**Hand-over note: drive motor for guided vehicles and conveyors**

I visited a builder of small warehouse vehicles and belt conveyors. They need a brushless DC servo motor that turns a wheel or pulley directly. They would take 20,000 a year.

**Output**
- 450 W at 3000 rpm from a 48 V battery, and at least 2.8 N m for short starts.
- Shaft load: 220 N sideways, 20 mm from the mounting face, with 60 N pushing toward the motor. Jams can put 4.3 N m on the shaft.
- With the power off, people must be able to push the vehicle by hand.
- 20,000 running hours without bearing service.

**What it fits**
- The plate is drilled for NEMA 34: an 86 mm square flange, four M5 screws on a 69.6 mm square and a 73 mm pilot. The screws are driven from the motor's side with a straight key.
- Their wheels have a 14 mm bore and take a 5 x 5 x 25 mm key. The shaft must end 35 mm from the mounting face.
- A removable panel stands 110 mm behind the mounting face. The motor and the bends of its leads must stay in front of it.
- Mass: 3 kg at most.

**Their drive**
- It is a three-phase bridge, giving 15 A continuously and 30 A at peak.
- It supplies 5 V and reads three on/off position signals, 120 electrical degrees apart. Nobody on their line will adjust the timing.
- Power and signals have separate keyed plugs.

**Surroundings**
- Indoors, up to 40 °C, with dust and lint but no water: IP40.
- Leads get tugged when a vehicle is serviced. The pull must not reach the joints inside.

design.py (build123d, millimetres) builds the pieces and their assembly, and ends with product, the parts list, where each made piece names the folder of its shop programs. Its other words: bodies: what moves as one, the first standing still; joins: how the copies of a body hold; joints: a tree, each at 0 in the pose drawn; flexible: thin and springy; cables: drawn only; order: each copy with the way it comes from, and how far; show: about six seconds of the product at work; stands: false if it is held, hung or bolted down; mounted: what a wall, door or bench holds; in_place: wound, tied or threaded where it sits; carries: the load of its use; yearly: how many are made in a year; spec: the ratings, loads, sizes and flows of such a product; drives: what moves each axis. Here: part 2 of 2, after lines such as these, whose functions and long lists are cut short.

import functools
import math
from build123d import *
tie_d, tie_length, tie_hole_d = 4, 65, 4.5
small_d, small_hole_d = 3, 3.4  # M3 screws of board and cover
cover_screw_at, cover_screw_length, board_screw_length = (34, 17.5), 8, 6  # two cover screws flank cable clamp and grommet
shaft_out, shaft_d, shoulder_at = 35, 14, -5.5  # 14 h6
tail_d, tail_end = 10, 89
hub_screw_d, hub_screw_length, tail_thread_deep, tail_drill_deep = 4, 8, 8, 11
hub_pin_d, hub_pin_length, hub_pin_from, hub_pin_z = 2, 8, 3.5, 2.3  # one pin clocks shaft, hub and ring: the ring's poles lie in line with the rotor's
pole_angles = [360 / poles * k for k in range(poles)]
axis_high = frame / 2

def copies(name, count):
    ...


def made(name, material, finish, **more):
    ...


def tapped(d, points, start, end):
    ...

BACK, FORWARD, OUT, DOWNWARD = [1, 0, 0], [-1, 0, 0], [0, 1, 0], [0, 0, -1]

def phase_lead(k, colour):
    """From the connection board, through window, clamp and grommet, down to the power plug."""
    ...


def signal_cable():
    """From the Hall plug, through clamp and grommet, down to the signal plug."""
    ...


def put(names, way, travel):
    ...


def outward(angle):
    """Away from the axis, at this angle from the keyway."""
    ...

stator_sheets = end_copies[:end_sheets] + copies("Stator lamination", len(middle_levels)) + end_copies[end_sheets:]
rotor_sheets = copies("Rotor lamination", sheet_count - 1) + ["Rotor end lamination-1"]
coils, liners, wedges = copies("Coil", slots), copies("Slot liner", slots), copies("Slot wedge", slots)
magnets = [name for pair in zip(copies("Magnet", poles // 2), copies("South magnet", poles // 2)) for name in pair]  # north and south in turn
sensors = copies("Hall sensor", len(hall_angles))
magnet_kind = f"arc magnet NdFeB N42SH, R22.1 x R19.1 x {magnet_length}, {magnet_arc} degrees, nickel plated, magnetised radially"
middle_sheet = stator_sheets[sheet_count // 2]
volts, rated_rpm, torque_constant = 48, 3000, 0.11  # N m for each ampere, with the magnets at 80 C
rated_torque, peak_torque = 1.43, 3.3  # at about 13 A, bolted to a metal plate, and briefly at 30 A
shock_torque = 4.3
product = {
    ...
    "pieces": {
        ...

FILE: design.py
        **made("End insulator", "PA6-GF30 V0", "#ece6d4 plastic"),  # PA66 with 30% glass
        **made("Lead insulator", "PA6-GF30 V0", "#ece6d4 plastic"),
        **made("Slot liner", "PET", "white plastic"),
        **made("Slot wedge", "PET", "white plastic"),
        **made("Coil", "copper", "copper", flexible=True),  # enamelled wire, pliable while it is wound and rigid once varnished
        **made("Connection board", "FR4", "green"),
        **made("Shaft", "steel C45", "bright steel", threads=tapped(hub_screw_d, [(0, 0)], tail_end, tail_end - tail_thread_deep)),
        **made("Rotor lamination", "electrical steel M400-50A", "steel"),
        **made("Rotor end lamination", "electrical steel M400-50A", "steel"),
        **made("Rotor sleeve", "stainless steel 304", "stainless steel"),
        **made("Balance ring", "brass C260", "brass"),
        **made("Sensing hub", "brass C360", "brass"),
        **made("Hall board", "FR4", "green"),
        **made("Hall holder", "PBT-GF30", "#ece6d4 plastic"),
        **made("Grommet", "rubber NBR", "black rubber"),
        **made("Cable clamp", "PA6-GF30", "black plastic"),
        **made("Label", "PET", "#e4e8ee plastic"),
        "Magnet": {"bought": f"{magnet_kind}, north outward", "material": "neodymium", "finish": "nickel", "grams": 10.6},
        "South magnet": {"bought": f"{magnet_kind}, south outward", "material": "neodymium", "finish": "nickel", "grams": 10.6},
        "Sensing ring": {"bought": "bonded NdFeB ring magnet 26 x 20 x 6, 8 poles on its rim, index notch at a north pole", "material": "neodymium", "finish": "dark grey plastic", "grams": 7.8},
        "Hall sensor": {"bought": "Hall latch SS41F, TO-92 flat, 4.5 to 24 V, 150 C", "material": "epoxy", "finish": "black plastic", "grams": 0.1},
        "Hall socket": {"bought": "JST PH header S5B-PH-K, 5 ways, 2 A", "material": "pa66", "finish": "white plastic", "grams": 0.4},
        "Hall plug": {"bought": "JST PH plug PHR-5 with crimp contacts, 2 A", "material": "pa66", "finish": "white plastic", "grams": 0.3},
        "Power plug": {"bought": "keyed plug MR60, 3 poles, 30 A, 60 A peak", "material": "pa66", "finish": "yellow plastic", "grams": 6},
        "Signal plug": {"bought": "keyed plug 2.5 mm pitch, 5 poles, 3 A", "material": "pa66", "finish": "white plastic", "grams": 1},
        "Front bearing inner": {"bought": "BEARING 6202"},  # both bearings have two shields and grease for life
        "Front bearing outer": {"bought": "BEARING 6202"},
        "Rear bearing inner": {"bought": "BEARING 6201"},
        "Rear bearing outer": {"bought": "BEARING 6201"},
        "Shaft circlip": {"bought": "shaft snap ring SW 15 x 1.2, a circlip without lugs, groove 14.4 x 1.3", "material": "spring steel", "finish": "blackened spring steel", "grams": 0.8, "flexible": True},
        "Bore circlip": {"bought": "bore circlip DIN 472 35 x 1.5, groove 37 x 1.6", "material": "spring steel", "finish": "blackened spring steel", "grams": 3.282, "flexible": True},
        "Wave washer": {"bought": "wave spring washer for bearing 6201, 31.6 x 26.4 x 0.4, 50 N", "material": "spring steel", "finish": "bright steel", "grams": 0.744, "flexible": True},
        "Key": {"bought": "parallel key DIN6885 A 5 x 5 x 25, steel C45", "material": "steel C45", "finish": "bright steel", "grams": 4.7},
        "Tie screw": {"bought": f"ISO4762 M{tie_d}x{tie_length}", "finish": "blackened steel"},
        "Hub pin": {"bought": f"ISO2338 {hub_pin_d}x{hub_pin_length}"},
        "Hub screw": {"bought": f"ISO7380 M{hub_screw_d}x{hub_screw_length}"},
        "Board screw": {"bought": f"ISO7045 M{small_d}x{board_screw_length}"},
        "Cover screw": {"bought": f"ISO7045 M{small_d}x{cover_screw_length}", "finish": "blackened steel"},
    },
    "bodies": {
        "stator": ["Front bell-1"],
        "rotor": ["Shaft-1", "Key-1", *rotor_sheets, *magnets, "Balance ring-1", "Balance ring-2", "Rotor sleeve-1", "Front bearing inner-1", "Rear bearing inner-1",
                  "Shaft circlip-1", "Sensing hub-1", "Hub pin-1", "Sensing ring-1", "Hub screw-1"],
    },
    "joins": [
        *[[a, b, "weld"] for a, b in zip(stator_sheets, stator_sheets[1:])],  # laser seams along the eight grooves
        # Dipping varnish bonds insulators, liners, wedges and coils to all that they touch; one partner is named for each
        ["End insulator-1", stator_sheets[0], "glue"],
        ["Lead insulator-1", stator_sheets[-1], "glue"],
        *[[name, middle_sheet, "glue"] for name in liners],
        *[[wedge, liner, "glue"] for wedge, liner in zip(wedges, liners)],
        *[[coil, liner, "glue"] for coil, liner in zip(coils, liners)],
        *[[name, "Connection board-1", "solder"] for name in coils],
        *[[a, b, "press"] for a, b in zip(rotor_sheets, rotor_sheets[1:])],  # interlocked in the die
        *[[name, "Shaft-1", "press"] for name in [*rotor_sheets, "Balance ring-1", "Balance ring-2"]],  # over the knurl
        *[[name, "Shaft-1", "press"] for name in ["Front bearing inner-1", "Rear bearing inner-1", "Key-1"]],
        *[[name, "Balance ring-1", "glue"] for name in magnets],
        ["Balance ring-1", rotor_sheets[0], "glue"],  # the same epoxy keeps the rings flat and from turning
        ["Balance ring-2", rotor_sheets[-1], "glue"],
        *[["Rotor sleeve-1", name, "glue"] for name in magnets],
        ["Hub pin-1", "Sensing hub-1", "press"],
        ["Sensing ring-1", "Sensing hub-1", "glue"],
        ["Hall holder-1", "Hall board-1", "glue"],
        *[[name, "Hall holder-1", "glue"] for name in sensors],
        *[[name, "Hall board-1", "solder"] for name in [*sensors, "Hall socket-1"]],
        ["Hall plug-1", "Hall socket-1", "press"],  # friction ridges and contacts; it unplugs by hand
        # Medium-strength thread locker, which a driver undoes
        ["Hub screw-1", "Shaft-1", "glue"],
        *[[name, "Rear bell-1", "glue"] for name in copies("Tie screw", 4) + copies("Board screw", 3) + copies("Cover screw", 4)],
        ["Label-1", "Rear bell-1", "glue"],
    ],
    "joints": [{"name": "shaft", "type": "hinge", "on": "stator", "moves": "rotor", "at": [0, 0, axis_high], "axis": FORWARD}],
    "drives": [{"joint": "shaft", "by": ["Coil-1", "Magnet-1"], "rated": rated_torque, "peak": peak_torque, "speed": rated_rpm * 6, "brake": False}],  # all twelve coils and eight magnets
    # Rails, both from the outside drive, which also holds the fuse, the contactor and the stop circuit:
    #   48 V bridge, 15 A continuous, 30 A peak -> power plug -> leads U, V, W (2 mm2) -> connection board -> four coils a phase -> star point.
    #   5 V, 30 mA -> signal plug -> five-core shielded cable -> Hall board -> three latches, whose outputs return to the drive's Hall inputs.
    #   Both signal plugs: 1 Hall W, 2 Hall V, 3 Hall U, 4 +5 V, 5 ground.
    "cables": [phase_lead(0, "yellow"), phase_lead(1, "green"), phase_lead(2, "blue"), signal_cable()],
    "order": [
        {"group": "stator core", "steps": [
            {"put": [stator_sheets[0]]},
            *[put(name, BACK, 5) for name in stator_sheets[1:]],  # on a mandrel, gauged to height under the press before the last three go on
            put(liners, BACK, 45),
            put("End insulator-1", FORWARD, 10),
            put("Lead insulator-1", BACK, 10),
            *[{"put": [name], "in_place": "wound"} for name in coils],  # by a needle through the bore
            put(wedges, BACK, 52),
            put("Connection board-1", BACK, 10),  # with the phase leads; it finds its pegs, then the coil ends; the stator is then varnished
        ]},
        {"group": "rotor pack", "steps": [{"put": [rotor_sheets[-1]]}, *[put(name, FORWARD, 2) for name in rotor_sheets[-2::-1]]]},  # the die stacks it, one sheet a stroke
        {"group": "rotor core", "steps": [
            {"put": ["Shaft-1"]},
            put("Balance ring-1", BACK, 72),
            put("@rotor pack", BACK, 72),  # its tab enters the slot ahead of the knurl
            *[put(name, outward(angle), 10) for name, angle in zip(magnets, pole_angles)],
            put("Balance ring-2", BACK, 30),
            put("Rotor sleeve-1", BACK, 70),
            put(["Rear bearing inner-1", "Rear bearing outer-1"], BACK, 25),
        ]},
        {"group": "rear end", "steps": [{"put": ["Rear bell-1"]}, put("Wave washer-1", FORWARD, 20)]},
        {"group": "hall unit", "steps": [{"put": ["Hall board-1"]}, put("Hall socket-1", BACK, 10), put("Hall holder-1", BACK, 10), put(sensors, BACK, 10)]},
        {"group": "sensing magnet", "steps": [{"put": ["Sensing hub-1"]}, put("Hub pin-1", outward(0), 10), put("Sensing ring-1", BACK, 10)]},
        {"put": ["Front bell-1"]},
        put(["Front bearing inner-1", "Front bearing outer-1"], BACK, 25),
        put("Bore circlip-1", BACK, 15),
        put("@rotor core", BACK, 62),  # in the open, on a press whose anvil backs the bearing's inner ring through the shaft hole
        put("Shaft circlip-1", FORWARD, 40),
        put("@stator core", BACK, 76),  # down the nest's two guide rods, which stand in tie holes; the magnets draw it into the lips
        put("@rear end", BACK, 32),  # the phase leads pass its window, still without their plug
        put(copies("Tie screw", 4), FORWARD, 78),
        put("@hall unit", BACK, 15),
        put(copies("Board screw", 3), BACK, 15),
        put("@sensing magnet", BACK, 12),  # its pin enters the tail's slot, which times the sensors
        put("Hub screw-1", BACK, 12),
        put("Cable clamp-1", BACK, 12),
        put("Grommet-1", BACK, 12),
        put("Hall plug-1", OUT, 8),
        put("Cable clamp-2", BACK, 12),
        put("Grommet-2", BACK, 12),
        put("Rear cover-1", BACK, 10),
        put(copies("Cover screw", 4), BACK, 12),
        put(["Power plug-1", "Signal plug-1"], FORWARD, 20),
        put("Key-1", outward(0), 8),
        put("Label-1", [0, -1, 0], 5),
    ],
    "show": [{"move": {"shaft": 180}, "seconds": 1}, {"move": {"shaft": 1260}, "seconds": 2.5, "steady": True}, {"move": {"shaft": 1440}, "seconds": 0.8}, {"move": {"shaft": 720}, "seconds": 2}],
    "stands": False,
    "mounted": ["Front bell-1"],
    "carries": [{"on": ["Shaft-1"], "newtons": 220}],
    "spec": {
        "grams": 2700,
        "volts": volts,
        "watts": 450,
        "ip": 40,
        "mates": [["Front bell-1", "NEMA 34"]],
        "loads": [{"joint": "shaft", "newton_metres": shock_torque}, {"on": "Shaft-1", "newtons": 220, "way": DOWNWARD, "at": [-20, 0, axis_high]},
                  {"on": "Shaft-1", "newtons": 60, "way": BACK, "at": [-shaft_out, 0, axis_high]}],
    },
}
